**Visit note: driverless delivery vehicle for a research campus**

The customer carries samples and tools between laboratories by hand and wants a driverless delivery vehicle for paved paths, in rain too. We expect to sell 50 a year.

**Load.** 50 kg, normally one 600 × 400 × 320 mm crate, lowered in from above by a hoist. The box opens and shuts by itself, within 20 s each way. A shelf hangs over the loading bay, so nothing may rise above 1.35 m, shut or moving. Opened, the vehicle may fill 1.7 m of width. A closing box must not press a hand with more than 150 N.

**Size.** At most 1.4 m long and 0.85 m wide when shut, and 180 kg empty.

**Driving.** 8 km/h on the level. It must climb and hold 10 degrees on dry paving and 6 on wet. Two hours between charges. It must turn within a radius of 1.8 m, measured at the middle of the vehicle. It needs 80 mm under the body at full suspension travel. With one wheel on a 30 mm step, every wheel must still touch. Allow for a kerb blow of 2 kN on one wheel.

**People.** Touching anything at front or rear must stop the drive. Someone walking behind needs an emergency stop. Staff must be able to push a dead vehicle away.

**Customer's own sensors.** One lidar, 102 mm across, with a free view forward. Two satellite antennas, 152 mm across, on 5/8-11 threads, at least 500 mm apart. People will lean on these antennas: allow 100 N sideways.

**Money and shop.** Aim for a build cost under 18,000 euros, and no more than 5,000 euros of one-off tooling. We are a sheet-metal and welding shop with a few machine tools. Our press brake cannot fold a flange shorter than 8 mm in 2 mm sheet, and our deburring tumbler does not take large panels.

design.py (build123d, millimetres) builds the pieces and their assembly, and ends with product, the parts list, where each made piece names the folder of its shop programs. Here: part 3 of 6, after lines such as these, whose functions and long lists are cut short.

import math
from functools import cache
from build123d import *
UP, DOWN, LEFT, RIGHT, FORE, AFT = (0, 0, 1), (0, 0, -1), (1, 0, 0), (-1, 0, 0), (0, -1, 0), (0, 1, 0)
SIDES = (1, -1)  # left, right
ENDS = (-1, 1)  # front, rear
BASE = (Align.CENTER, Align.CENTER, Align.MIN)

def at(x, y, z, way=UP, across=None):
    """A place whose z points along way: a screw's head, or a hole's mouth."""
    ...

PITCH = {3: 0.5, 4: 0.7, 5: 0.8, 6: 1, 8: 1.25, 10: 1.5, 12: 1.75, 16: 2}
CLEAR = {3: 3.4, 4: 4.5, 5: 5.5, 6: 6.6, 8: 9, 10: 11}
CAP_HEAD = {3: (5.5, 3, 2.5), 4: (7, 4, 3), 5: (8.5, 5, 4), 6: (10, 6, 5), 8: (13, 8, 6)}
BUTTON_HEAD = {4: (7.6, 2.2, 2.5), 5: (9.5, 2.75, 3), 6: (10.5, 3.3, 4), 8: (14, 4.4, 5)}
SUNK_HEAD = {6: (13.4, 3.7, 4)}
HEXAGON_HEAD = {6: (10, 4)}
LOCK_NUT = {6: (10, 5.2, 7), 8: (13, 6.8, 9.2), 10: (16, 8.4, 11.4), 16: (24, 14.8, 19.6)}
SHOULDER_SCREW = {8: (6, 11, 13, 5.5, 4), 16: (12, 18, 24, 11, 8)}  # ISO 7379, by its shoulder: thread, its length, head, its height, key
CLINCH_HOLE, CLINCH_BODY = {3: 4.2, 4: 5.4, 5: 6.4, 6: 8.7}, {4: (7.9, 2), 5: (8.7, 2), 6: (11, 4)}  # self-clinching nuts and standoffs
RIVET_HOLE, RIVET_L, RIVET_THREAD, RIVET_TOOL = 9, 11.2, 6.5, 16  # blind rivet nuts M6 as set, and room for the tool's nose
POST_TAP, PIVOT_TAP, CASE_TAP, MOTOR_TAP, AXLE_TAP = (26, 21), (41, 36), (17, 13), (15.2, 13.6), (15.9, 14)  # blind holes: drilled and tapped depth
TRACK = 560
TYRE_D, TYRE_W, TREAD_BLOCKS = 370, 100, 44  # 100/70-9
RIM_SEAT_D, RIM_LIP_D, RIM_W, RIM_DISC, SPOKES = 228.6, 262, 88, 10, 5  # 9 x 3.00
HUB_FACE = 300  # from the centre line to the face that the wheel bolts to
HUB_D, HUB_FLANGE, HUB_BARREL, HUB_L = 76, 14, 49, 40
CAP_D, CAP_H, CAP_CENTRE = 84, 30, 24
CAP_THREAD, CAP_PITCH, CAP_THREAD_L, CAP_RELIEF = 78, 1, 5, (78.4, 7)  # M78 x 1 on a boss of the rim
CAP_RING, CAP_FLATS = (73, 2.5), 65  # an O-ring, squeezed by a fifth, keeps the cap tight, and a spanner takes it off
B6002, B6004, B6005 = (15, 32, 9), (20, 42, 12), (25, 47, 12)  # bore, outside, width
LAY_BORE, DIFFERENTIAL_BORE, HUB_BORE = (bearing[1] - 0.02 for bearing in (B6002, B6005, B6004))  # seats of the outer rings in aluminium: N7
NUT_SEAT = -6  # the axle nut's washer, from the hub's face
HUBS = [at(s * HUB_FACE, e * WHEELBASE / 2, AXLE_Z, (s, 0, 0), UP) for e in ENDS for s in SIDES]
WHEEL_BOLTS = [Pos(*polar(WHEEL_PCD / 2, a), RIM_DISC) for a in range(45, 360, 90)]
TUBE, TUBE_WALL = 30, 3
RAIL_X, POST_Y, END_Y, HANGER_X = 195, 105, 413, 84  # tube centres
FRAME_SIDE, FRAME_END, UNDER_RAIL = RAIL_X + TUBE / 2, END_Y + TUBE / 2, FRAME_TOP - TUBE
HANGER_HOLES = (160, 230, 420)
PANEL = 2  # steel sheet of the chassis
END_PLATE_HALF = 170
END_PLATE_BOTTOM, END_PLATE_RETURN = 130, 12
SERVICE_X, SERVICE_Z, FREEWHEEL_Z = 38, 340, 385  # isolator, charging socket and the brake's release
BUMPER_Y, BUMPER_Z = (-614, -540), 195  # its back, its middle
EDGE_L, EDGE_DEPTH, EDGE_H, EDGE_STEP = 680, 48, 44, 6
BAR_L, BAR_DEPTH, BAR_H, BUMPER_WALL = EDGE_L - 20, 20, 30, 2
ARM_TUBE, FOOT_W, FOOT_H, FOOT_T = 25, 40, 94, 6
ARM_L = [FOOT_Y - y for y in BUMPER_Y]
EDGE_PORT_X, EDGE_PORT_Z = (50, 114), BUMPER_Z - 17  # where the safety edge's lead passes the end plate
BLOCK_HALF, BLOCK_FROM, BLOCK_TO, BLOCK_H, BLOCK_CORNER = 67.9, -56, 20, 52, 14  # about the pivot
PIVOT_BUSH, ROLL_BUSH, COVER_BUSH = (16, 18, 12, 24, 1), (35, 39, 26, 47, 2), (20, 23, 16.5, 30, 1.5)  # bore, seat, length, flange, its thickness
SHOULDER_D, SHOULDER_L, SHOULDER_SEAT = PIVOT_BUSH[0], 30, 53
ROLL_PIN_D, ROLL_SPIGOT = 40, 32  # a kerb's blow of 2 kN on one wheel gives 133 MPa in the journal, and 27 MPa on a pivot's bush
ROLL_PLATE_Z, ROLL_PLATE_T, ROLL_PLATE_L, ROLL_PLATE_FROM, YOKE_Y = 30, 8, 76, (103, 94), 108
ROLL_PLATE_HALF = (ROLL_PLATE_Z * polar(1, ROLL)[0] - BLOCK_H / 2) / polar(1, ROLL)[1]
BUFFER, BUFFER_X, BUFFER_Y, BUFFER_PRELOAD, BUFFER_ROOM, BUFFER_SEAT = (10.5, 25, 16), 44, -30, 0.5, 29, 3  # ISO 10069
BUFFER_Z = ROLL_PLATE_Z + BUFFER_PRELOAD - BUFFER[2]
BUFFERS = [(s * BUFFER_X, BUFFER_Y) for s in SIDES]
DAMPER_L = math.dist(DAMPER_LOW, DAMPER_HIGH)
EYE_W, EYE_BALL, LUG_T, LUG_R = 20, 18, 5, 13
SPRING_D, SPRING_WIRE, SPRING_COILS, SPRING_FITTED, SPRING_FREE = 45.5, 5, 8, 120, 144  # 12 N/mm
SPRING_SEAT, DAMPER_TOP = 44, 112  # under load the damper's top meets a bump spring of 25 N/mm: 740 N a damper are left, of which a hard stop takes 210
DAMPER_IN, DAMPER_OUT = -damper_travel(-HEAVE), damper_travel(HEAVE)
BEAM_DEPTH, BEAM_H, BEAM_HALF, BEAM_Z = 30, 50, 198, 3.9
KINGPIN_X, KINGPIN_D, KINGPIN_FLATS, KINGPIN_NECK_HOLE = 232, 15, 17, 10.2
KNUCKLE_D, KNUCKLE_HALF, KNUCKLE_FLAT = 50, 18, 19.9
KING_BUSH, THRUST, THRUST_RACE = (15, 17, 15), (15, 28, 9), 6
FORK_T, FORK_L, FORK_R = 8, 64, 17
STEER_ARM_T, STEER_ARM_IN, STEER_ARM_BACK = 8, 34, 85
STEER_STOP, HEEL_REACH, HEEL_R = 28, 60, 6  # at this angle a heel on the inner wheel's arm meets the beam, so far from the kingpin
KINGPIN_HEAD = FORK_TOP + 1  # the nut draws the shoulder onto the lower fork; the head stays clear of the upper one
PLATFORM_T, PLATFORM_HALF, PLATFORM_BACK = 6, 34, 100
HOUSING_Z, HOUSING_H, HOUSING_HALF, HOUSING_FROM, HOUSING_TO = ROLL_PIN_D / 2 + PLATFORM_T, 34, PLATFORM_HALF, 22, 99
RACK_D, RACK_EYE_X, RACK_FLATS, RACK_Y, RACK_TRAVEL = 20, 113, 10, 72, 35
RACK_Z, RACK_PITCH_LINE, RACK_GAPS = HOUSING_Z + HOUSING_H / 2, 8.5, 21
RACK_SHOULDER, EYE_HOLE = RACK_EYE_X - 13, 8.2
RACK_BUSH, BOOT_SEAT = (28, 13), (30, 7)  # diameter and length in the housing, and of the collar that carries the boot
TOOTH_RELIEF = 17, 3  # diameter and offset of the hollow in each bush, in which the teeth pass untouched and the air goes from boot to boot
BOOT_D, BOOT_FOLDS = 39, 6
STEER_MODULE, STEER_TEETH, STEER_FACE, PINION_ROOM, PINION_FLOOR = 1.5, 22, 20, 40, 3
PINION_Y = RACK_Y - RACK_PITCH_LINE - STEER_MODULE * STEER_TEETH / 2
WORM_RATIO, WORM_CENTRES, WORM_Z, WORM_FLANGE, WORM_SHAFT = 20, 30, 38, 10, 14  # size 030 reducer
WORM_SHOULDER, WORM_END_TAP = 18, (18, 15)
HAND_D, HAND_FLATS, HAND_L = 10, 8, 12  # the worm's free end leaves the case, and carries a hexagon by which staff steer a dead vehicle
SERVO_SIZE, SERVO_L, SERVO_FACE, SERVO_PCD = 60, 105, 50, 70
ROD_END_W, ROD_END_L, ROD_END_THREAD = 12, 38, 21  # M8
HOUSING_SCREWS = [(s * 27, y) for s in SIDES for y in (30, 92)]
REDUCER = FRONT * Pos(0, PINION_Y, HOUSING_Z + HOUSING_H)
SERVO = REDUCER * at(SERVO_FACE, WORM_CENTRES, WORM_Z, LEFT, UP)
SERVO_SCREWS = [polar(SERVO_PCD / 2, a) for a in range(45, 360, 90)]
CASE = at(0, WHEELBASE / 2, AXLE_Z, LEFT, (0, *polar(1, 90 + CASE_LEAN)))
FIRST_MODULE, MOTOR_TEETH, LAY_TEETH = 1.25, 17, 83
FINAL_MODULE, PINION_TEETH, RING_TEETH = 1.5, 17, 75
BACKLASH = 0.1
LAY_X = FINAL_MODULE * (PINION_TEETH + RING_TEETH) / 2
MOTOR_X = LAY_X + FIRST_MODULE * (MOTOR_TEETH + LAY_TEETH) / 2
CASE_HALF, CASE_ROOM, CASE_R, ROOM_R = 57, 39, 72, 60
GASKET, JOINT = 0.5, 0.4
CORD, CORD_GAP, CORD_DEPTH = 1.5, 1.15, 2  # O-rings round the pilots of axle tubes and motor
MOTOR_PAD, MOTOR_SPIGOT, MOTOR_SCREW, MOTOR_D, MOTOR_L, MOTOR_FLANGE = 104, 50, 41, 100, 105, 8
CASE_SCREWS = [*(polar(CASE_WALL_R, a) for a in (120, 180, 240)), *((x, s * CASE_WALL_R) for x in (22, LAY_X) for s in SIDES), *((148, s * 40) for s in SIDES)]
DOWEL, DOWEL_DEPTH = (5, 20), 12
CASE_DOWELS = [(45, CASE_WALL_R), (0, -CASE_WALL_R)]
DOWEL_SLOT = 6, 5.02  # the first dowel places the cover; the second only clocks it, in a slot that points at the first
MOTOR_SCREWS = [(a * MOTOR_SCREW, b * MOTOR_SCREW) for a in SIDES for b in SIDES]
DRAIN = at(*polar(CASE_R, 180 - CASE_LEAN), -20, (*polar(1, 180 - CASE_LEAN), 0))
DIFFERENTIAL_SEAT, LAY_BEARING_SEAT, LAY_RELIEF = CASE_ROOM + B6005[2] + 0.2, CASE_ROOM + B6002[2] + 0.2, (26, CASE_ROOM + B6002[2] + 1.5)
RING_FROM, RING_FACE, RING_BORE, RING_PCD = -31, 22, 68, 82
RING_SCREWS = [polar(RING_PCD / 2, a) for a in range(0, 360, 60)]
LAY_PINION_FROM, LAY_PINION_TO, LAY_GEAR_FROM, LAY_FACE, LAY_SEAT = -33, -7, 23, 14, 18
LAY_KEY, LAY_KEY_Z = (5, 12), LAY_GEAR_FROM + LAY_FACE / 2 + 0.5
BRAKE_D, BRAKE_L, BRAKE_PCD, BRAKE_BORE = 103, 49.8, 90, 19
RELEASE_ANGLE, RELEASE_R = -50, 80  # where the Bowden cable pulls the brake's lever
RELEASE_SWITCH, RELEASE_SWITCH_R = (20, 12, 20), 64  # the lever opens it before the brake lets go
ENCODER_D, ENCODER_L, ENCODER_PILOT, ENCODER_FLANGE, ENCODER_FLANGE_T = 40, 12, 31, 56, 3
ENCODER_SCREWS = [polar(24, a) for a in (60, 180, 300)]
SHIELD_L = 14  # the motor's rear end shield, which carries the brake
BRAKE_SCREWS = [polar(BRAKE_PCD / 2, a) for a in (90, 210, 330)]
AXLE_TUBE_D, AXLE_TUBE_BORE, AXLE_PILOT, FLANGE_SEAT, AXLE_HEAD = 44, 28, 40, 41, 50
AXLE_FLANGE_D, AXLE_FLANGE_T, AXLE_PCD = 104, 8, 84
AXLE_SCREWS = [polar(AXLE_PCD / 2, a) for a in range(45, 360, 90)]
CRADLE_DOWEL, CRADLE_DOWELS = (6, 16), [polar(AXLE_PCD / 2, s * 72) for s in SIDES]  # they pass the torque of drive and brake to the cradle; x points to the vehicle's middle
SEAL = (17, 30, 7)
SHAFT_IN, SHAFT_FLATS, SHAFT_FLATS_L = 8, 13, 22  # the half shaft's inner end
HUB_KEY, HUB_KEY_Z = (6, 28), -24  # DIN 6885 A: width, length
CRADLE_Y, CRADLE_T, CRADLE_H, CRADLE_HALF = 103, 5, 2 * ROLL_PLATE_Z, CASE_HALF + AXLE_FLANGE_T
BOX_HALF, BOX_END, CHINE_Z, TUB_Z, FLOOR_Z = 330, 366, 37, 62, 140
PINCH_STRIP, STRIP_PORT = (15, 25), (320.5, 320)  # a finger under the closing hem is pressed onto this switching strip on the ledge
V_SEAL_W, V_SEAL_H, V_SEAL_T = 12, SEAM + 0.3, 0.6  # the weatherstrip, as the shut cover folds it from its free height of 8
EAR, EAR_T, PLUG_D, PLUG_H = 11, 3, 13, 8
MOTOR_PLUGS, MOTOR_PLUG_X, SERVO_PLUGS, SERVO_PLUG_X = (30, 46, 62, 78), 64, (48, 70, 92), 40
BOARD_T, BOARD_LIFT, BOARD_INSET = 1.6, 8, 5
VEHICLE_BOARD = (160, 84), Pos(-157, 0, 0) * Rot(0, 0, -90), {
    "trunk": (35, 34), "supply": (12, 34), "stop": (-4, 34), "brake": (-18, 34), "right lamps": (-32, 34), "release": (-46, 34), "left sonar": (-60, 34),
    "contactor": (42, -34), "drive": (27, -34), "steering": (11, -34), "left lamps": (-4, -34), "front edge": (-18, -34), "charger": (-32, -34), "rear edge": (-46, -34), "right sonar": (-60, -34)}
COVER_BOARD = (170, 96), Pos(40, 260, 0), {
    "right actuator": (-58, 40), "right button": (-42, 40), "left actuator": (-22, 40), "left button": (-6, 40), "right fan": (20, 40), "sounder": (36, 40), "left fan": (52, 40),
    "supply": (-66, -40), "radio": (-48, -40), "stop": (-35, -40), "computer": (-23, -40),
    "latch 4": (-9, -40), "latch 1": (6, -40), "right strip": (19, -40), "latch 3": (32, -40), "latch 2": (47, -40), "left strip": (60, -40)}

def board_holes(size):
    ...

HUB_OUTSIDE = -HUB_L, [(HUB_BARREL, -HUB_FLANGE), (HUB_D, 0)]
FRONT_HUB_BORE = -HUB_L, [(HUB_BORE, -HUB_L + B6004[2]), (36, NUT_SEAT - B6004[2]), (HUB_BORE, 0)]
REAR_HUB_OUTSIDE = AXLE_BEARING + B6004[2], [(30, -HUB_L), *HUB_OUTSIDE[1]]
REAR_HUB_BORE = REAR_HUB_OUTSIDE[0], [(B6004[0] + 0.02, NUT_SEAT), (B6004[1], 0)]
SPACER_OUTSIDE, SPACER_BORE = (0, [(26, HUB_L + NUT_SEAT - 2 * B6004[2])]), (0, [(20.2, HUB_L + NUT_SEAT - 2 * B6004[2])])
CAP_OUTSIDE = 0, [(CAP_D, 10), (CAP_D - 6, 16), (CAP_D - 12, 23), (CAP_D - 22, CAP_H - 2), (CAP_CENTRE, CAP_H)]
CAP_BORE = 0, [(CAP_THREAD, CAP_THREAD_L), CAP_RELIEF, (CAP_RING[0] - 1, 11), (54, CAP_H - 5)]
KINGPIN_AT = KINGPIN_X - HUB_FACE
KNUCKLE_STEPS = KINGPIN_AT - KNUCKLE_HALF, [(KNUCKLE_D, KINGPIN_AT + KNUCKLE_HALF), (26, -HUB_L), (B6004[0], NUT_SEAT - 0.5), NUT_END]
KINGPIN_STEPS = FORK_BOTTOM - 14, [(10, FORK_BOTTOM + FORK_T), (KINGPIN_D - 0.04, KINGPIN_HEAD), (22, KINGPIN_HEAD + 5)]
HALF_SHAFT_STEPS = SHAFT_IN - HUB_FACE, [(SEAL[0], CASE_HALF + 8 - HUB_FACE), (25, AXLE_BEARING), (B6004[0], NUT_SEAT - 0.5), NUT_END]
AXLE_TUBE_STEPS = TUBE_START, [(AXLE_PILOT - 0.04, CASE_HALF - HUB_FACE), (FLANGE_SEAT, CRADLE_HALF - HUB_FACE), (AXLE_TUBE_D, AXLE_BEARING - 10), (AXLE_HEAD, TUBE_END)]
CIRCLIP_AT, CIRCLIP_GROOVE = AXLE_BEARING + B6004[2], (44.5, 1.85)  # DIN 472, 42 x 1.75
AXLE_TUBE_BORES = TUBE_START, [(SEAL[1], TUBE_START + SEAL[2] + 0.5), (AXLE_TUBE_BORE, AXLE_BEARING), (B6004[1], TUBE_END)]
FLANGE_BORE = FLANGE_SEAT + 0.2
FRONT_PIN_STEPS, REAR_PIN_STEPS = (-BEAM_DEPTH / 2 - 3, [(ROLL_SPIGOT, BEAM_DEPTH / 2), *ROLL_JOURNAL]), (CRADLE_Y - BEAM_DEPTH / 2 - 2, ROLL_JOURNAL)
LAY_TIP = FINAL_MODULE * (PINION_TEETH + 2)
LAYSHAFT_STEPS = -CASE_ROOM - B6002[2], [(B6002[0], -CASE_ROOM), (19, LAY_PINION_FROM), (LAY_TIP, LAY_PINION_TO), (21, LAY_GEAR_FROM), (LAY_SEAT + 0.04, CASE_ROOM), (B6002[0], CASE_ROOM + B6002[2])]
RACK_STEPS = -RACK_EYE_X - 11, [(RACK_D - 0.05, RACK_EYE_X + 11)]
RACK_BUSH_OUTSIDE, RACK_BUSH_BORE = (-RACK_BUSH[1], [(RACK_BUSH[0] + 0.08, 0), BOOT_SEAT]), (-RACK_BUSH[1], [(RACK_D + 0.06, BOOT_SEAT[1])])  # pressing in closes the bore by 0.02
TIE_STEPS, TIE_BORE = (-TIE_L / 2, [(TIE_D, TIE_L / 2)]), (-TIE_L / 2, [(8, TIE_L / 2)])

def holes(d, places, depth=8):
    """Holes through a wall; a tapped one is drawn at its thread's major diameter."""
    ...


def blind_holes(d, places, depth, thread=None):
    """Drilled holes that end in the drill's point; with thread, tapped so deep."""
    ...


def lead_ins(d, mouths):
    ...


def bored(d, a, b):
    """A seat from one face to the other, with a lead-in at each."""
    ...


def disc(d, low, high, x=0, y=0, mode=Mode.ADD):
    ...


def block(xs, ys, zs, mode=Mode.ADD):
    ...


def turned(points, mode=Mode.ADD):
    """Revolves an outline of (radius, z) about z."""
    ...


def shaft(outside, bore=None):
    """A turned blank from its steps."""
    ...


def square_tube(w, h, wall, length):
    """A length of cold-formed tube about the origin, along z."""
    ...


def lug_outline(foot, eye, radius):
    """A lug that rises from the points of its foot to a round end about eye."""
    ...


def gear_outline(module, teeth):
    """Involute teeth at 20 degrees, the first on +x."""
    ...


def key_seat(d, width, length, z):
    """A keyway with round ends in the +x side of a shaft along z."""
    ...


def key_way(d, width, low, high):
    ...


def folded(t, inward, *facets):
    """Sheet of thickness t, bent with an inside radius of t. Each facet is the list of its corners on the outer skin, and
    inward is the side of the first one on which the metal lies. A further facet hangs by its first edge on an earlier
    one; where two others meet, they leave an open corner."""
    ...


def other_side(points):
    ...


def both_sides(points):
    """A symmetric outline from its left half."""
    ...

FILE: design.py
def end_plate(port_x):
    """It faces -y, with its inner face on y = 0, and z from the floor."""
    corner = lambda x, y: [(x, y, END_PLATE_BOTTOM), (x, y, UNDER_RAIL - 2)]
    wing = corner(END_PLATE_HALF, -PANEL) + corner(END_PLATE_HALF, END_PLATE_RETURN)[::-1]
    folded(PANEL, AFT, both_sides(wing[:2]), wing, other_side(wing))
    holes(CLEAR[6], [at(s * HANGER_X, 0, z, FORE) for s in SIDES for z in HANGER_HOLES])
    holes(12, [at(port_x, 0, EDGE_PORT_Z, FORE)])


def make_front_plate():
    with BuildPart() as plate:
        end_plate(EDGE_PORT_X[0])
    return plate.part


def make_rear_plate():
    with BuildPart() as plate:
        end_plate(EDGE_PORT_X[1])
        holes(22.3, [*(at(s * SERVICE_X, 0, SERVICE_Z, FORE) for s in SIDES), at(0, 0, FREEWHEEL_Z, FORE)])
    return plate.part


def bumper_tube(w, h, length):
    with BuildPart() as tube:
        square_tube(w, h, BUMPER_WALL, length)
    return tube.part


def make_bumper_bar():
    return bumper_tube(BAR_H, BAR_DEPTH, BAR_L)


def make_bumper_arm():
    return bumper_tube(ARM_TUBE, ARM_TUBE, ARM_L[0])


def make_rear_bumper_arm():
    return bumper_tube(ARM_TUBE, ARM_TUBE, ARM_L[1])


def make_bumper_foot():
    with BuildPart() as foot:
        with BuildSketch():
            RectangleRounded(FOOT_W, FOOT_H, 5)
        extrude(amount=FOOT_T)
        holes(CLEAR[6], [(0, z - BUMPER_Z) for z in HANGER_HOLES[:2]])
    return foot.part


# ---------------------------------------------------------------- suspension

def swing_outline():
    with BuildSketch() as outline:
        with Locations((0, BLOCK_FROM)):
            Rectangle(2 * BLOCK_HALF, BLOCK_TO - BLOCK_FROM, align=(Align.CENTER, Align.MIN))
        chamfer(outline.vertices().group_by(Axis.Y)[0], BLOCK_CORNER)
    return outline.sketch


def make_swing_block():
    """It pivots in the frame about x, and the axle's pin rolls in it about y."""
    with BuildPart() as swing:
        extrude(swing_outline(), BLOCK_H / 2, both=True)
        bored(ROLL_BUSH[1], (0, BLOCK_FROM, 0), (0, BLOCK_TO, 0))
        mouths = [at(s * BLOCK_HALF, 0, 0, (s, 0, 0)) for s in SIDES]
        blind_holes(SHOULDER_SCREW[SHOULDER_D][0], mouths, *PIVOT_TAP)
        holes(SHOULDER_D, mouths, BLOCK_HALF - SHOULDER_SEAT)
        lead_ins(SHOULDER_D, mouths)
        for x, y in BUFFERS:  # a seat, and room above it to bulge
            disc(BUFFER[1], BUFFER_Z, BLOCK_H, x, y, Mode.SUBTRACT)
            disc(BUFFER_ROOM, BUFFER_Z + BUFFER_SEAT, BLOCK_H, x, y, Mode.SUBTRACT)
    return swing.part


def roll_pin(steps):
    with BuildPart() as pin:
        shaft(steps)
    return pin.part


def make_front_roll_pin():
    return roll_pin(FRONT_PIN_STEPS)


def make_rear_roll_pin():
    return roll_pin(REAR_PIN_STEPS)


def make_roll_plate():
    with BuildPart() as plate:
        with BuildSketch():
            RectangleRounded(2 * ROLL_PLATE_HALF, ROLL_PLATE_L, 3, align=(Align.CENTER, Align.MIN))
        extrude(amount=ROLL_PLATE_T)
    return plate.part


def make_roll_yoke():
    """It carries the front roll plate on the roll pin; y is the height."""
    half = ROLL_PLATE_HALF - 4
    with BuildPart() as yoke:
        with BuildSketch():
            Polygon(*both_sides([(ROLL_PIN_D / 2, -ROLL_PLATE_Z - 2), (half, 5), (half, ROLL_PLATE_Z)]), align=None)
        extrude(amount=ROLL_PLATE_T)
        holes(ROLL_PIN_D + 0.3, [(0, 0)], 2 * ROLL_PLATE_T)
    return yoke.part


def make_spring():
    with BuildPart() as spring:
        disc(SPRING_D, 0, SPRING_FITTED)
        disc(SPRING_D - 2 * SPRING_WIRE, 0, SPRING_FITTED, mode=Mode.SUBTRACT)
    return spring.part


# ---------------------------------------------------------------- front axle

def beam(height, length):
    """Its height lies along x, and the roll pin passes through along y."""
    square_tube(height, BEAM_DEPTH, TUBE_WALL, length)


def make_front_beam():
    with BuildPart() as tube:
        beam(BEAM_H, 2 * BEAM_HALF)
        holes(ROLL_SPIGOT + 0.2, [at(-BEAM_Z, 0, 0, AFT)], BEAM_DEPTH)
    return tube.part


def fork_plate(hole):
    with BuildPart() as plate:
        with BuildSketch():
            add(lug_outline([(-FORK_L, BEAM_DEPTH / 2 - 5), (-FORK_L, 5 - BEAM_DEPTH / 2)], (0, 0), FORK_R))
        extrude(amount=FORK_T)
        holes(hole, [(0, 0)], 2 * FORK_T)
    return plate.part


def make_upper_fork():
    return fork_plate(KINGPIN_D)


def make_lower_fork():
    return fork_plate(KINGPIN_NECK_HOLE)


def make_platform():
    with BuildPart() as plate:
        with BuildSketch() as outline:
            with Locations((0, BEAM_DEPTH / 2)):
                Rectangle(2 * PLATFORM_HALF, PLATFORM_BACK - BEAM_DEPTH / 2, align=(Align.CENTER, Align.MIN))
            fillet(outline.vertices().group_by(Axis.Y)[-1], 4)
        extrude(amount=PLATFORM_T)
        holes(CLEAR[6], HOUSING_SCREWS)
    return plate.part


def make_knuckle():
    """z along the spindle from the hub's face, x along the kingpin."""
    with BuildPart() as knuckle:
        shaft(KNUCKLE_STEPS)
        for s in SIDES:
            block((s * KNUCKLE_FLAT, s * KNUCKLE_D), (-KNUCKLE_D, KNUCKLE_D), (-HUB_FACE, 0), Mode.SUBTRACT)
        bored(KING_BUSH[1], (-KNUCKLE_FLAT, 0, KINGPIN_AT), (KNUCKLE_FLAT, 0, KINGPIN_AT))
    return knuckle.part

def make_steering_arm():
    heel = tuple(Vector(-HEEL_REACH, BEAM_DEPTH / 2 + HEEL_R).rotate(Axis.Z, -STEER_STOP))[:2]
    with BuildPart() as arm:
        with BuildSketch():
            add(lug_outline([(-KNUCKLE_HALF + 2, KNUCKLE_D / 2), (KNUCKLE_HALF - 5, KNUCKLE_D / 2)], (-STEER_ARM_IN, STEER_ARM_BACK), 12))
            add(lug_outline([(0, KNUCKLE_D / 2), (-STEER_ARM_IN, STEER_ARM_BACK)], heel, HEEL_R))
        extrude(amount=STEER_ARM_T / 2, both=True)
        holes(EYE_HOLE, [(-STEER_ARM_IN, STEER_ARM_BACK)])
    return arm.part


def make_kingpin():
    with BuildPart() as pin:
        shaft(KINGPIN_STEPS)
        for s in SIDES:
            block((-20, 20), (s * KINGPIN_FLATS / 2, s * 20), (KINGPIN_HEAD, KINGPIN_HEAD + 10), Mode.SUBTRACT)
    return pin.part


def make_front_hub():
    with BuildPart() as hub:
        shaft(HUB_OUTSIDE, FRONT_HUB_BORE)
        holes(8, [Pos(0, 0, -RIM_DISC) * bolt for bolt in WHEEL_BOLTS], HUB_FLANGE)
    return hub.part


def make_hub_spacer():
    with BuildPart() as spacer:
        shaft(SPACER_OUTSIDE, SPACER_BORE)
    return spacer.part


def make_hub_cap():
    with BuildPart() as cap:
        shaft(CAP_OUTSIDE, CAP_BORE)
        for s in SIDES:
            block((-CAP_D, CAP_D), (s * CAP_FLATS / 2, s * CAP_D), (CAP_OUTSIDE[1][1][1], CAP_H), Mode.SUBTRACT)
    return cap.part


def housing_outline():
    with BuildSketch() as outline:
        with Locations((0, (HOUSING_FROM + HOUSING_TO) / 2)):
            RectangleRounded(2 * HOUSING_HALF, HOUSING_TO - HOUSING_FROM, 5)
    return outline.sketch


def make_rack_housing():
    with BuildPart() as housing:
        extrude(housing_outline(), HOUSING_H)
        disc(PINION_ROOM, PINION_FLOOR, HOUSING_H, y=PINION_Y, mode=Mode.SUBTRACT)
        lead_ins(PINION_ROOM, [(0, PINION_Y, HOUSING_H)])
        bored(RACK_BUSH[0], *((s * HOUSING_HALF, RACK_Y, HOUSING_H / 2) for s in SIDES))
        holes(CLEAR[6], HOUSING_SCREWS, 2 * HOUSING_H)
    return housing.part


def make_rack_bush():
    """z outward from the housing's face; the rack's teeth lie toward +x."""
    with BuildPart() as bush:
        shaft(RACK_BUSH_OUTSIDE, RACK_BUSH_BORE)
        disc(TOOTH_RELIEF[0], -RACK_BUSH[1], BOOT_SEAT[1], TOOTH_RELIEF[1], mode=Mode.SUBTRACT)
    return bush.part


def make_rack():
    """It runs along z, with its teeth toward +y and its flats toward x."""
    step, slope = math.pi * STEER_MODULE, math.tan(math.radians(20))
    half = lambda depth: step / 4 + BACKLASH / 2 - depth * slope
    with BuildPart() as rack:
        shaft(RACK_STEPS)
        with BuildSketch(Plane.ZY) as gaps:
            with GridLocations(step, 0, RACK_GAPS, 1):
                Polygon(*both_sides([(half(depth), RACK_PITCH_LINE - depth) for depth in (1.25 * STEER_MODULE, -2.5 * STEER_MODULE)]), align=None)
        extrude(amount=RACK_D, both=True, mode=Mode.SUBTRACT)
        for e in ENDS:
            for s in SIDES:
                block((s * RACK_FLATS / 2, s * RACK_D), (-RACK_D, RACK_D), (e * RACK_SHOULDER, e * (RACK_EYE_X + 20)), Mode.SUBTRACT)
        holes(EYE_HOLE, [at(0, 0, e * RACK_EYE_X, LEFT) for e in ENDS])
    return rack.part


def make_steering_pinion():
    with BuildPart() as pinion:
        extrude(gear_outline(STEER_MODULE, STEER_TEETH), STEER_FACE, dir=UP)
        bored(WORM_SHAFT, (0, 0, 0), (0, 0, STEER_FACE))
        key_way(WORM_SHAFT, 5, 0, STEER_FACE)
    return pinion.part


def make_tie_rod():
    with BuildPart() as rod:
        shaft(TIE_STEPS, TIE_BORE)
    return rod.part


# ---------------------------------------------------------------- rear axle

def case_outline():
    with BuildSketch() as outline:
        with Locations((LAY_X / 2, 0)):
            SlotCenterToCenter(LAY_X, 2 * CASE_R)
        with Locations((MOTOR_X, 0)):
            RectangleRounded(MOTOR_PAD, MOTOR_PAD, 10)
        fillet([v for v in outline.vertices() if abs(abs(v.Y) - MOTOR_PAD / 2) < 0.01 and v.X < MOTOR_X], 15)
    return outline.sketch


def case_room():
    with BuildSketch() as room:
        with Locations((LAY_X / 2, 0)):
            SlotCenterToCenter(LAY_X, 2 * ROOM_R)
        with Locations((MOTOR_X, 0)):
            Circle(MOTOR_SPIGOT / 2 + 2)
    return room.sketch


def case_axle_screws(side):
    return [CASE.inverse() * hub * Pos(x, y, CASE_HALF - HUB_FACE) for hub in [HUBS[2 if side > 0 else 3]] for x, y in AXLE_SCREWS]


def cord_seat(pilot, x, side):
    """A recess round a pilot's bore, in which an O-ring is squeezed by 23 %."""
    disc(pilot + 2 * CORD_GAP, *sorted((side * (CASE_HALF - CORD_DEPTH), side * CASE_HALF)), x, mode=Mode.SUBTRACT)
    lead_ins(pilot + 2 * CORD_GAP, [at(x, 0, side * CASE_HALF, (0, 0, side))])


def case_half(side):
    """What both halves of the gear case have; side is the way of its outer face along z. No screw's hole reaches the oil."""
    span = lambda a, b: sorted((side * a, side * b))
    extrude(Pos(0, 0, side * JOINT / 2) * case_outline(), CASE_HALF - JOINT / 2, dir=(0, 0, side))
    extrude(case_room(), CASE_ROOM, dir=(0, 0, side), mode=Mode.SUBTRACT)
    disc(DIFFERENTIAL_BORE, *span(0, DIFFERENTIAL_SEAT), mode=Mode.SUBTRACT)
    disc(AXLE_PILOT, *span(0, CASE_HALF), mode=Mode.SUBTRACT)
    disc(LAY_BORE, *span(0, LAY_BEARING_SEAT), LAY_X, mode=Mode.SUBTRACT)
    disc(LAY_RELIEF[0], *span(0, LAY_RELIEF[1]), LAY_X, mode=Mode.SUBTRACT)
    for d, x in ((DIFFERENTIAL_BORE, 0), (LAY_BORE, LAY_X)):
        lead_ins(d, [at(x, 0, side * CASE_ROOM, (0, 0, -side))])
    cord_seat(AXLE_PILOT, 0, side)
    blind_holes(8, case_axle_screws(side), *AXLE_TAP)


def make_motor_case():
    with BuildPart() as case:
        case_half(1)
        disc(MOTOR_SPIGOT, 0, CASE_HALF, MOTOR_X, mode=Mode.SUBTRACT)
        cord_seat(MOTOR_SPIGOT, MOTOR_X, 1)
        blind_holes(DOWEL[0], [at(x, y, JOINT / 2, DOWN) for x, y in CASE_DOWELS], DOWEL_DEPTH)
        blind_holes(5, [at(x, y, JOINT / 2, DOWN) for x, y in CASE_SCREWS], *CASE_TAP)
        blind_holes(6, [(MOTOR_X + x, y, CASE_HALF) for x, y in MOTOR_SCREWS], *MOTOR_TAP)
    return case.part


def dowel_slot():
    (x0, y0), (x1, y1) = CASE_DOWELS
    with BuildSketch() as slot:
        with Locations((x1, y1)):
            SlotOverall(*DOWEL_SLOT, rotation=math.degrees(math.atan2(y0 - y1, x0 - x1)))
    return slot.sketch


def make_case_cover():
    with BuildPart() as case:
        case_half(-1)
        blind_holes(DOWEL[0], [(*CASE_DOWELS[0], -JOINT / 2)], DOWEL_DEPTH)
        extrude(dowel_slot(), JOINT / 2 + DOWEL_DEPTH, dir=DOWN, mode=Mode.SUBTRACT)
        holes(CLEAR[5], CASE_SCREWS, 2 * CASE_HALF)
        holes(10, [(MOTOR_X, 0, -CASE_HALF)], 20)  # breather and oil filler, M10 x 1
        holes(8, [DRAIN], 14)  # drain, M8 x 1
    return case.part


def make_case_gasket():
    with BuildPart() as gasket:
        extrude(case_outline(), GASKET / 2, both=True)
        extrude(case_room(), GASKET, both=True, mode=Mode.SUBTRACT)
        holes(CLEAR[5], CASE_SCREWS + CASE_DOWELS)
    return gasket.part


def make_ring_gear():
    with BuildPart() as gear:
        extrude(gear_outline(FINAL_MODULE, RING_TEETH), RING_FACE, dir=UP)
        bored(RING_BORE + 0.02, (0, 0, 0), (0, 0, RING_FACE))
        holes(CLEAR[6], RING_SCREWS, 2 * RING_FACE)
    return gear.part


def make_lay_gear():
    with BuildPart() as gear:
        extrude(gear_outline(FIRST_MODULE, LAY_TEETH), LAY_FACE, dir=UP)
        bored(LAY_SEAT, (0, 0, 0), (0, 0, LAY_FACE))
        key_way(LAY_SEAT, 5, 0, LAY_FACE)
    return gear.part


def make_layshaft():
    with BuildPart() as lay:
        shaft(LAYSHAFT_STEPS)
        with BuildSketch(Plane.XY.offset(LAY_PINION_FROM)):
            Circle(LAY_TIP)
            add(gear_outline(FINAL_MODULE, PINION_TEETH), mode=Mode.SUBTRACT)
        extrude(amount=LAY_PINION_TO - LAY_PINION_FROM, mode=Mode.SUBTRACT)
        key_seat(LAY_SEAT, *LAY_KEY, LAY_KEY_Z)
    return lay.part


def make_half_shaft():
    with BuildPart() as half:
        shaft(HALF_SHAFT_STEPS)
        start = HALF_SHAFT_STEPS[0]
        for s in SIDES:
            block((s * SHAFT_FLATS / 2, s * 20), (-20, 20), (start, start + SHAFT_FLATS_L), Mode.SUBTRACT)
        key_seat(B6004[0], *HUB_KEY, HUB_KEY_Z)
    return half.part


def make_axle_tube():
    with BuildPart() as tube:
        shaft(AXLE_TUBE_STEPS, AXLE_TUBE_BORES)
        disc(CIRCLIP_GROOVE[0], CIRCLIP_AT, CIRCLIP_AT + CIRCLIP_GROOVE[1], mode=Mode.SUBTRACT)
    return tube.part


def make_axle_flange():
    """x points to the vehicle's middle."""
    with BuildPart() as flange:
        disc(AXLE_FLANGE_D, 0, AXLE_FLANGE_T)
        holes(FLANGE_BORE, [(0, 0)], 2 * AXLE_FLANGE_T)
        holes(CLEAR[8], AXLE_SCREWS, 2 * AXLE_FLANGE_T)
        holes(CRADLE_DOWEL[0], CRADLE_DOWELS, 2 * AXLE_FLANGE_T)
    return flange.part


def make_rear_hub():
    with BuildPart() as hub:
        shaft(REAR_HUB_OUTSIDE, REAR_HUB_BORE)
        holes(8, [Pos(0, 0, -RIM_DISC) * bolt for bolt in WHEEL_BOLTS], HUB_FLANGE)
        key_way(B6004[0], HUB_KEY[0], REAR_HUB_BORE[0], NUT_SEAT)
    return hub.part


def make_cradle_tube():
    with BuildPart() as tube:
        beam(CRADLE_H, 2 * CRADLE_HALF)
        holes(ROLL_PIN_D + 0.2, [at(0, 0, 0, AFT)], BEAM_DEPTH)
    return tube.part


def make_cradle_plate():
    """About the axle: x toward the vehicle's middle, y up."""
    reach = AXLE_PCD / 2 + 7
    half = [(3, reach), (46, reach), (CRADLE_Y - 20, CRADLE_H / 2 + 4), (CRADLE_Y + BEAM_DEPTH / 2, CRADLE_H / 2 + 4)]
    with BuildPart() as plate:
        with BuildSketch():
            Polygon(*((x, -y) for x, y in half), *half[::-1], align=None)
            Circle(AXLE_TUBE_D / 2 + 9, mode=Mode.SUBTRACT)
        extrude(amount=CRADLE_T / 2, both=True)
        holes(CLEAR[8], [p for p in AXLE_SCREWS if p[0] > 0])
        holes(CRADLE_DOWEL[0], CRADLE_DOWELS)
    return plate.part


# ---------------------------------------------------------------- circuit boards, bare

def bare_board(board):
    with BuildPart() as card:
        with BuildSketch():
            Rectangle(*board[0])
        extrude(amount=BOARD_T)
        holes(3.2, board_holes(board[0]))
    return card.part


def make_vehicle_board():
    return bare_board(VEHICLE_BOARD)


def make_cover_board():
    return bare_board(COVER_BOARD)


# ---------------------------------------------------------------- standard parts

def hexagon(flats, low, high, mode=Mode.ADD):
    with BuildSketch(Plane.XY.offset(low)) as outline:
        RegularPolygon(flats / 2, 6, major_radius=False)
    extrude(outline.sketch, high - low, mode=mode)


@cache
def make_cap_screw(d, length):
    head, high, key = CAP_HEAD[d]
    with BuildPart() as screw:
        turned([(0, -length), (d / 2 - 0.5, -length), (d / 2, 0.5 - length), (d / 2, 0), (head / 2, 0), (head / 2, 0.9 * high), (head / 2 - 0.1 * high, high), (0, high)])
        hexagon(key, 0.45 * high, high, Mode.SUBTRACT)
    return screw.part


@cache
def make_button_screw(d, length):
    head, high, key = BUTTON_HEAD[d]
    with BuildPart() as screw:
        turned([(0, -length), (d / 2 - 0.5, -length), (d / 2, 0.5 - length), (d / 2, 0), (head / 2, 0), (head / 2, 0.15 * high), (0.42 * head, 0.55 * high), (0.62 * key, high), (0, high)])
        hexagon(key, 0.4 * high, high, Mode.SUBTRACT)
    return screw.part


def make_security_screw(d, length):
    """A countersunk screw with a pin in its socket, from the top of its head."""
    head, high, key = SUNK_HEAD[d]
    with BuildPart() as screw:
        turned([(0, -length), (d / 2 - 0.5, -length), (d / 2, 0.5 - length), (d / 2, -high), (head / 2, 0), (0, 0)])
        hexagon(key, -0.7 * high, 0, Mode.SUBTRACT)
        disc(0.45 * key, -high, 0)
    return screw.part


def make_hexagon_screw(d, length):
    flats, high = HEXAGON_HEAD[d]
    with BuildPart() as screw:
        shaft((-length, [(d, 1)]))
        hexagon(flats, 0, high)
    return screw.part


def make_tapping_screw():
    with BuildPart() as screw:
        turned([(0, -13), (2.1, -10.5), (2.1, 0), (4, 0), (4, 1.8), (2.6, 3.1), (0, 3.1)])
    return screw.part


@cache
def make_lock_nut(d):
    flats, metal, high = LOCK_NUT[d]
    with BuildPart() as nut:
        hexagon(flats, 0, metal)
        turned([(0, metal), (0.47 * flats, metal), (0.4 * flats, high), (0, high)])
        disc(d, 0, high, mode=Mode.SUBTRACT)
    return nut.part


@cache
def make_thin_nut(d, flats, high):
    with BuildPart() as nut:
        hexagon(flats, 0, high)
        disc(d, 0, high, mode=Mode.SUBTRACT)
    return nut.part


@cache
def make_ring(bore, outside, high):
    """A washer, sleeve, wrapped bush or standoff."""
    with BuildPart() as ring:
        disc(outside, 0, high)
        disc(bore, 0, high, mode=Mode.SUBTRACT)
    return ring.part


def make_dowel(d, length, pull=None):
    with BuildPart() as pin:
        shaft((0, [(d, length)]))
        if pull:
            blind_holes(pull[0], [(0, 0, length)], *pull[1])
    return pin.part


def make_key(width, length):
    with BuildPart() as key:
        with BuildSketch():
            SlotOverall(length, width)
        extrude(amount=width)
    return key.part


@cache
def make_clinch_nut(d):
    shank, (body, high) = CLINCH_HOLE[d], CLINCH_BODY[d]
    with BuildPart() as nut:
        turned([(d / 2, -0.9), (shank / 2, -0.9), (shank / 2, 0), (body / 2, 0), (body / 2, high), (d / 2, high)])
    return nut.part


def make_rivet_nut():
    r = RIVET_HOLE / 2
    with BuildPart() as nut:
        turned([(3.6, 0), (r + 0.45, 0), (r, -0.45), (r, -RIVET_L), (3, -RIVET_L), (3, RIVET_THREAD - RIVET_L), (3.6, RIVET_THREAD - RIVET_L)])
    return nut.part


def make_spring_pin(d, length):
    with BuildPart() as pin:
        shaft((-length / 2, [(d, length / 2)]))
        disc(d - 3, -length, length, mode=Mode.SUBTRACT)
        block((0, d), (-0.5, 0.5), (-length, length), Mode.SUBTRACT)
    return pin.part


def make_o_ring(bore, cord=CORD):
    with BuildPart() as ring:
        Torus((bore + cord) / 2, cord / 2)
    return ring.part


def make_slot_nut():
    with BuildPart() as nut:
        with BuildSketch(Plane.XZ):
            Polygon(*both_sides([(5, -7.5), (7.5, -5), (7.5, 0), (4.85, 0), (4.85, 1.8)]), align=None)
        extrude(amount=11, both=True)
        holes(8, [(0, 0)], 10)
    return nut.part


@cache
def make_shoulder_screw(d, length):
    """z from the step between thread and shoulder."""
    size, reach, head, high, key = SHOULDER_SCREW[d]
    neck, root = 2 * PITCH[size], size / 2 - 0.7 * PITCH[size]
    with BuildPart() as screw:
        turned([(0, -reach), (root, -reach), (size / 2, size / 2 - root - reach), (size / 2, -neck), (root, -neck), (root, 0), (d / 2 - 0.015, 0), (d / 2 - 0.015, length),
                (head / 2, length), (head / 2, length + high), (0, length + high)])
        hexagon(key, length + 0.4 * high, length + high, Mode.SUBTRACT)
    return screw.part


def make_flanged_bush(bore, seat, length, flange, t):
    with BuildPart() as bush:
        turned([(bore / 2, t - length), (seat / 2 - 0.4, t - length), (seat / 2, t - length + 0.8), (seat / 2, 0), (flange / 2, 0), (flange / 2, t), (bore / 2 + 0.4, t), (bore / 2, t - 0.4)])
    return bush.part


def race_split(bore, outside):
    return bore / 2 + 0.16 * (outside - bore)


def make_inner_ring(bore, outside, width):
    with BuildPart() as ring:
        disc(2 * race_split(bore, outside), 0, width)
        disc(bore, 0, width, mode=Mode.SUBTRACT)
    return ring.part


def make_outer_ring(bore, outside, width):
    """With balls, cage and shields."""
    r, land = race_split(bore, outside) + 0.03, outside / 2 - 0.14 * (outside - bore)
    with BuildPart() as ring:
        turned([(r, 0.3), (land, 0.3), (land, 0), (outside / 2, 0), (outside / 2, width), (land, width), (land, width - 0.3), (r, width - 0.3)])
    return ring.part


def make_thrust_cap():
    """The thrust bearing's upper washer, with the band that shuts the balls in."""
    bore, outside, high = THRUST[0] / 2, THRUST[1] / 2, THRUST[2]
    with BuildPart() as cap:
        turned([(bore, THRUST_RACE), (outside + 0.03, THRUST_RACE), (outside + 0.03, 0.5), (outside + 1.5, 0.5), (outside + 1.5, high), (bore, high)])
    return cap.part


def make_rack_boot():
    """z outward from the housing's face. A clip holds each cuff, and the folds take the rack's travel."""
    wall, cuff, end = 1.8, BOOT_SEAT[1], RACK_SHOULDER - HOUSING_HALF
    seat, rack, pitch = BOOT_SEAT[0] / 2 - 0.2, RACK_D / 2 - 0.2, (end - 2 * cuff - 2) / BOOT_FOLDS
    folds = [(r, cuff + 1 + (k + part) * pitch) for k in range(BOOT_FOLDS) for r, part in ((BOOT_D / 2 - wall, 0.5), (rack + 2, 1))]
    inside = [(seat, 0.5), (seat, cuff + 1), *folds[:-1], (rack, end - cuff - 1), (rack, end - 0.5)]
    with BuildPart() as boot:
        turned([*inside, *((r + wall, z) for r, z in inside[::-1])])
    return boot.part


def make_shaft_seal():
    r, outer, w = SEAL[0] / 2, SEAL[1] / 2, SEAL[2]
    with BuildPart() as seal:
        turned([(r + 1.5, 0), (outer, 0), (outer, w), (outer - 1.8, w), (outer - 1.8, 2), (r + 2.2, 2), (r + 2.5, 6.5), (r + 1.6, 6.5), (r, 5), (r + 1.4, 2)])
    return seal.part


def make_circlip():
    with BuildPart() as clip:
        disc(CIRCLIP_GROOVE[0], 0, 1.75)
        disc(CIRCLIP_GROOVE[0] - 7.5, 0, 1.75, mode=Mode.SUBTRACT)
        block((-3.5, 3.5), (0, -30), (0, 2), Mode.SUBTRACT)
    return clip.part


@cache
def make_grommet(hole, bore, panel=2):
    """The panel's outer face lies on z = 0."""
    r, rim, lip = hole / 2, hole / 2 + 1.5 + hole / 15, 1.4 + hole / 40
    with BuildPart() as grommet:
        turned([(bore / 2, lip), (rim - 1, lip), (rim, 0), (r, 0), (r, -panel), (rim - 1, -panel), (rim - 2, -panel - lip), (bore / 2, -panel - lip)])
    return grommet.part


def make_entry(hole, panel, bores):
    with BuildPart() as entry:
        add(make_grommet(hole, 0, panel))
        for x, y, d in bores:
            holes(d, [(x, y)])
    return entry.part


def make_weatherstrip(length):
    """A V of rubber along z: the leg on x = 0 is stuck on, and the fold points to +y."""
    w, h, t = V_SEAL_W, V_SEAL_H, V_SEAL_T
    with BuildPart() as strip:
        with BuildSketch():
            Polygon((0, 0), (t, 0), (t, w - t), (h - t, w / 2), (h - t, 0), (h, 0), (h, w / 2 + t / 2), (2 * t, w), (0, w), align=None)
        extrude(amount=length / 2, both=True)
    return strip.part


def make_oil_plug(d, length, head):
    with BuildPart() as plug:
        disc(d, -length, 0)
        if head:  # a breather with a sintered filter
            hexagon(13, 0, 4)
            disc(10, 4, head)
        else:
            hexagon(4, -4, 0, Mode.SUBTRACT)
    return plug.part


def eye(ball, outside, width, z=0):
    """A ring about x that holds a ball."""
    with Locations((0, 0, z)):
        Cylinder(outside / 2, width, rotation=(0, 90, 0))
        Sphere(ball / 2 + 0.03, mode=Mode.SUBTRACT)


def make_rod_end():
    with BuildPart() as end:
        turned([(0, -ROD_END_L), (3.2, -ROD_END_L), (4, 1 - ROD_END_L), (4, ROD_END_THREAD - ROD_END_L), (4.4, -10), (0, -10)])
        eye(15.88, 24, 9)
    return end.part


def make_ball(d, width):
    """The ball of a spherical eye, about z, with collars out to its full width."""
    with BuildPart() as ball:
        Sphere(d / 2)
        Box(d, d, min(width, 0.75 * d), mode=Mode.INTERSECT)
        Cylinder(5.2, width)
        Cylinder(4, width, mode=Mode.SUBTRACT)
    return ball.part


# ---------------------------------------------------------------- bought units

def make_tyre():
    r, seat, w, bead = TYRE_D / 2, RIM_SEAT_D / 2, TYRE_W / 2, RIM_W / 2 - 6
    with BuildPart() as tyre:
        with BuildSketch(Plane.XZ):
            with BuildLine():
                for wall in (0, 9):
                    Polyline((seat, bead - wall), (RIM_LIP_D / 2 + 1, bead - wall))
                    ThreePointArc((RIM_LIP_D / 2 + 1, bead - wall), (r - 30, w - wall), (r - 9 - 0.7 * wall, w - 9 - 0.7 * wall))
                    ThreePointArc((r - 9 - 0.7 * wall, w - 9 - 0.7 * wall), (r - wall, 0), (r - 9 - 0.7 * wall, 9 + 0.7 * wall - w))
                    ThreePointArc((r - 9 - 0.7 * wall, 9 + 0.7 * wall - w), (r - 30, wall - w), (RIM_LIP_D / 2 + 1, wall - bead))
                    Polyline((RIM_LIP_D / 2 + 1, wall - bead), (seat, wall - bead))
                for s in SIDES:
                    Line((seat, s * bead), (seat, s * (bead - 9)))
            make_face()
        revolve(axis=Axis.Z)
        for s in SIDES:
            turned([(r - 5, s * 9), (r + 1, s * 8), (r + 1, s * 14), (r - 5, s * 13)], Mode.SUBTRACT)
        with PolarLocations(0, TREAD_BLOCKS):  # slanted grooves over both shoulders
            with Locations(*(Pos(r - 5, 0, s * (w - 14)) * Rot(s * 18, s * -24, 0) for s in SIDES)):
                Box(11, 4.5, 38, mode=Mode.SUBTRACT)
    return tyre.part


def make_rim():
    """z from the hub's face."""
    middle, seat, lip, half = TRACK / 2 - HUB_FACE, RIM_SEAT_D / 2, RIM_LIP_D / 2, RIM_W / 2
    boss = RIM_DISC + CAP_THREAD_L
    barrel = [(seat - 15, 12), (seat - 4, 22), (seat - 3, half - 5), (seat + 5, half), (lip - 1, half), (lip, half - 2), (lip, half - 6), (seat, half - 6), (seat, 19), (seat - 11, 10)]
    with BuildPart() as rim:
        turned([(r, middle + z) for r, z in barrel] + [(r, middle - z) for r, z in barrel[::-1]])
        turned([(17, -3), (B6004[1] / 2 - 0.05, -3), (B6004[1] / 2 - 0.05, 0), (46, 0), (46, RIM_DISC), (CAP_THREAD / 2, RIM_DISC), (CAP_THREAD / 2, boss), (17, boss)])
        with BuildSketch(Plane.XZ) as spoke:
            Polygon((43, 0.5), (seat - 2.5, 4), (seat - 2.5, middle + half - 6), (seat + 2, middle + half - 3.5), (seat - 12, middle + half - 3), (43, RIM_DISC - 0.5), align=None)
        one = extrude(amount=6, both=True, mode=Mode.PRIVATE)
        with PolarLocations(0, SPOKES, 20):
            add(one)
        with Locations(*(Pos(0, 0, CAP_THREAD_L) * bolt for bolt in WHEEL_BOLTS)):
            CounterBoreHole(CLEAR[8] / 2, CAP_HEAD[8][0] / 2 + 0.5, CAP_THREAD_L, boss + 1)
    return rim.part


PISTON_Z, PISTON_H = 70, 8


def make_damper_body():
    with BuildPart() as body:
        turned([(0, 11), (6, 11), (6, 16), (15, 22), (15, 70), (14, 71), (14, DAMPER_TOP), (0, DAMPER_TOP)])
        eye(EYE_BALL, 26, 12)
        disc(22, PISTON_Z - DAMPER_IN, PISTON_Z + PISTON_H + DAMPER_OUT, mode=Mode.SUBTRACT)
        disc(10.1, PISTON_Z, DAMPER_TOP, mode=Mode.SUBTRACT)
    return body.part


def make_preload_ring():
    with BuildPart() as ring:
        turned([(15, SPRING_SEAT - 8), (24, SPRING_SEAT - 8), (24, SPRING_SEAT), (17, SPRING_SEAT), (17, SPRING_SEAT + 4), (15, SPRING_SEAT + 4)])
    return ring.part


def make_damper_rod():
    seat = SPRING_SEAT + SPRING_FITTED
    with BuildPart() as rod:
        turned([(0, PISTON_Z), (10.95, PISTON_Z), (10.95, PISTON_Z + PISTON_H), (5, PISTON_Z + PISTON_H), (5, seat - 4), (17, seat - 4), (17, seat), (24, seat), (24, seat + 4), (6, seat + 10), (6, DAMPER_L - 11), (0, DAMPER_L - 11)])
        eye(EYE_BALL, 26, 12, DAMPER_L)
    return rod.part


def make_bump_spring():
    """On the damper's rod; its waists give first."""
    top = SPRING_SEAT + SPRING_FITTED - 4
    step = (top - DAMPER_TOP) / 6
    with BuildPart() as spring:
        turned([(5, DAMPER_TOP), *((r, DAMPER_TOP + k * step) for k, r in enumerate((11, 13.5, 11, 14, 12, 14, 14))), (5, top)])
    return spring.part


def make_safety_edge(length, bar):
    """It runs along z, faces -y, and is bonded over the bumper's bar."""
    with BuildPart() as edge:
        with BuildSketch() as section:
            Rectangle(EDGE_H, EDGE_DEPTH, align=(Align.CENTER, Align.MAX))
            fillet(section.vertices().group_by(Axis.Y)[0], EDGE_H / 2 - 3)
            fillet(section.vertices().group_by(Axis.Y)[-1], 5)
        extrude(amount=length / 2, both=True)
        fillet(edge.faces().filter_by(Axis.Z).edges(), 2)
        for e in ENDS:  # the nose stands out over its carrier
            block((-EDGE_H, EDGE_H), (-BAR_DEPTH, 0), (e * (length / 2 - EDGE_STEP), e * length), Mode.SUBTRACT)
        block((-BAR_H / 2, BAR_H / 2), (-BAR_DEPTH, 0), (-bar / 2, bar / 2), Mode.SUBTRACT)
    return edge.part


def make_pinch_strip():
    """It runs along y, and stands on z = 0. It switches after 2 mm, and its hollow gives 10 more."""
    width, high = PINCH_STRIP
    with BuildPart() as strip:
        Box(width, 2 * BOX_END, high, align=BASE)
        fillet(strip.edges().filter_by(Axis.Y).group_by(Axis.Z)[-1], width / 2 - 1)
    return strip.part


def make_differential_case():
    flange, journal = RING_FROM + RING_FACE, CASE_ROOM + B6005[2]
    with BuildPart() as case:
        shaft((-journal, [(B6005[0], -CASE_ROOM), (29, RING_FROM - 2), (RING_BORE, flange), (96, flange + 9), (RING_BORE - 4, 21), (29, CASE_ROOM), (B6005[0], journal)]), (-journal, [(17.6, journal)]))
        disc(52, -18, 18, mode=Mode.SUBTRACT)
        disc(23.1, -29, 29, mode=Mode.SUBTRACT)
        block((-14, 14), (-40, 40), (2, 17), Mode.SUBTRACT)  # windows for the oil
        Cylinder(4.5, 56, rotation=(0, 90, 0))  # the cross pin
        holes(6, [(x, y, flange + 5) for x, y in RING_SCREWS], 6)
    return case.part

def make_side_gear():
    with BuildPart() as gear:
        turned([(0, 8), (14, 8), (20.5, 11.8), (18, 17.9), (11.5, 17.9), (11.5, 28.9), (0, 28.9)])
        with BuildSketch():
            Circle(SEAL[0] / 2 + 0.03)
            Rectangle(SHAFT_FLATS + 0.06, 20, mode=Mode.INTERSECT)
        extrude(amount=30, mode=Mode.SUBTRACT)
    return gear.part


def make_spider_gear():
    with BuildPart() as gear:
        turned([(4.53, 14.2), (7.9, 14.2), (11.6, 20.6), (8, 24.4), (4.53, 24.4)])
    return gear.part


def make_drive_motor():
    """Finned case with the stator; z from its flange."""
    with BuildPart() as motor:
        with BuildSketch():
            RectangleRounded(MOTOR_D, MOTOR_D, 8)
        extrude(amount=MOTOR_FLANGE)
        shaft((-6, [(MOTOR_SPIGOT - 0.04, 1)]))
        disc(MOTOR_D - 12, MOTOR_FLANGE, MOTOR_L)
        with PolarLocations(MOTOR_D / 2 - 4, 24, 7.5):
            with Locations((0, 0, MOTOR_L / 2)):
                Box(8, 3, MOTOR_L - 2 * MOTOR_FLANGE - 6)
        disc(BRAKE_D, MOTOR_L - SHIELD_L, MOTOR_L)
        block((MOTOR_D / 2 - 10, MOTOR_PLUG_X - PLUG_H), (-10, 10), (MOTOR_PLUGS[0] - 10, MOTOR_PLUGS[-1] + 10))
        with Locations(*(at(MOTOR_PLUG_X, 0, z, RIGHT) for z in MOTOR_PLUGS)):  # the Hall sensors, and three phases
            Cylinder(PLUG_D / 2, PLUG_H, align=BASE)
        disc(51, 16, MOTOR_L - 16, mode=Mode.SUBTRACT)
        disc(BRAKE_BORE + 0.04, -6, MOTOR_L, mode=Mode.SUBTRACT)
        holes(CLEAR[6], MOTOR_SCREWS, MOTOR_FLANGE + 1)
        holes(5, [(x, y, MOTOR_L) for x, y in BRAKE_SCREWS], SHIELD_L - 1)
    return motor.part


def make_drive_rotor():
    """With the first pinion cut on its shaft."""
    with BuildPart() as rotor:
        extrude(Pos(0, 0, LAY_GEAR_FROM - 2 - CASE_HALF) * gear_outline(FIRST_MODULE, MOTOR_TEETH), LAY_FACE + 4, dir=UP)
        disc(BRAKE_BORE, LAY_GEAR_FROM + LAY_FACE + 2 - CASE_HALF, MOTOR_L + BRAKE_L - 4)
        disc(50, 16.2, MOTOR_L - 16.2)
        disc(6, MOTOR_L, MOTOR_L + BRAKE_L + ENCODER_L - 4)
        block((0, BRAKE_BORE / 2 + 2.5), (-3, 3), (MOTOR_L + 8, MOTOR_L + 26))  # the brake's key
    return rotor.part


def make_brake_body():
    """A closed housing round armature plate and coil, with the release lever and the abutment for its Bowden cable."""
    with BuildPart() as body:
        disc(BRAKE_D, 0, BRAKE_L)
        with Locations(Rot(0, 0, RELEASE_ANGLE)):
            with Locations((RELEASE_R + 7, 0, 0), (RELEASE_R + 7, 0, 34)):
                Box(RELEASE_R + 10 - BRAKE_D / 2, 12, 6, align=(Align.MAX, Align.CENTER, Align.MIN))
            disc(2, 6, 34, RELEASE_R)
        disc(80, 7, 14.4, mode=Mode.SUBTRACT)
        disc(ENCODER_PILOT, 0, BRAKE_L, mode=Mode.SUBTRACT)
        holes(5.3, BRAKE_SCREWS, 2 * BRAKE_L)
        holes(3, [(x, y, BRAKE_L) for x, y in ENCODER_SCREWS])
    return body.part


def make_release_switch():
    """It stands on the brake's abutment, with its plunger under the release lever."""
    with BuildPart() as switch:
        Box(*RELEASE_SWITCH, align=BASE)
        disc(4, RELEASE_SWITCH[2], RELEASE_SWITCH[2] + 7.5, 4)
    return switch.part


def make_brake_disc():
    with BuildPart() as rotor:
        disc(79, 7.2, 14.2)
        disc(30, 7.2, 27)
        disc(BRAKE_BORE, 0, 27, mode=Mode.SUBTRACT)
        key_way(BRAKE_BORE, 6, 0, 27)
    return rotor.part


def make_encoder():
    """Its pilot centres it in the brake's bore."""
    with BuildPart() as encoder:
        shaft((-3, [(ENCODER_PILOT - 0.04, 0), (ENCODER_FLANGE, ENCODER_FLANGE_T), (ENCODER_D, ENCODER_L)]))
        disc(7, -3, ENCODER_L - 2, mode=Mode.SUBTRACT)
        holes(CLEAR[3], ENCODER_SCREWS)
    return encoder.part


def make_steering_reducer():
    """z from its flange, about its output shaft; the absolute encoder is the cap on top."""
    with BuildPart() as case:
        with BuildSketch():
            with Locations((0, (HOUSING_FROM + HOUSING_TO) / 2 - PINION_Y)):
                RectangleRounded(2 * HOUSING_HALF, HOUSING_TO - HOUSING_FROM, 5)
        extrude(amount=WORM_FLANGE)
        disc(PINION_ROOM - 0.1, -3, 0)
        block((-25, 25), (-28, WORM_CENTRES + 18), (WORM_FLANGE, WORM_Z + 26))
        disc(38, WORM_Z + 26, WORM_Z + 44)
        with Locations(at(0, WORM_CENTRES, WORM_Z, LEFT)):
            Cylinder(16, SERVO_FACE - 2, align=BASE)
        block((SERVO_FACE - 9, SERVO_FACE), (WORM_CENTRES - SERVO_SIZE / 2, WORM_CENTRES + SERVO_SIZE / 2), (WORM_Z - SERVO_SIZE / 2, WORM_Z + SERVO_SIZE / 2))
        disc(46, WORM_Z - 10.1, WORM_Z + 10.1, mode=Mode.SUBTRACT)
        disc(WORM_SHOULDER + 0.04, -3, WORM_Z + 22, mode=Mode.SUBTRACT)
        with Locations(at(-20, WORM_CENTRES, WORM_Z, LEFT)):
            Cylinder(8.02, 2 * SERVO_FACE, align=BASE, mode=Mode.SUBTRACT)
        holes(HAND_D + 0.04, [at(-25, WORM_CENTRES, WORM_Z, LEFT)], 6)  # the worm's free end passes here
        holes(6, [(x, y - PINION_Y) for x, y in HOUSING_SCREWS], WORM_FLANGE + 1)
        holes(5, [REDUCER.inverse() * SERVO * Pos(x, y, 0) for x, y in SERVO_SCREWS], 9)
    return case.part
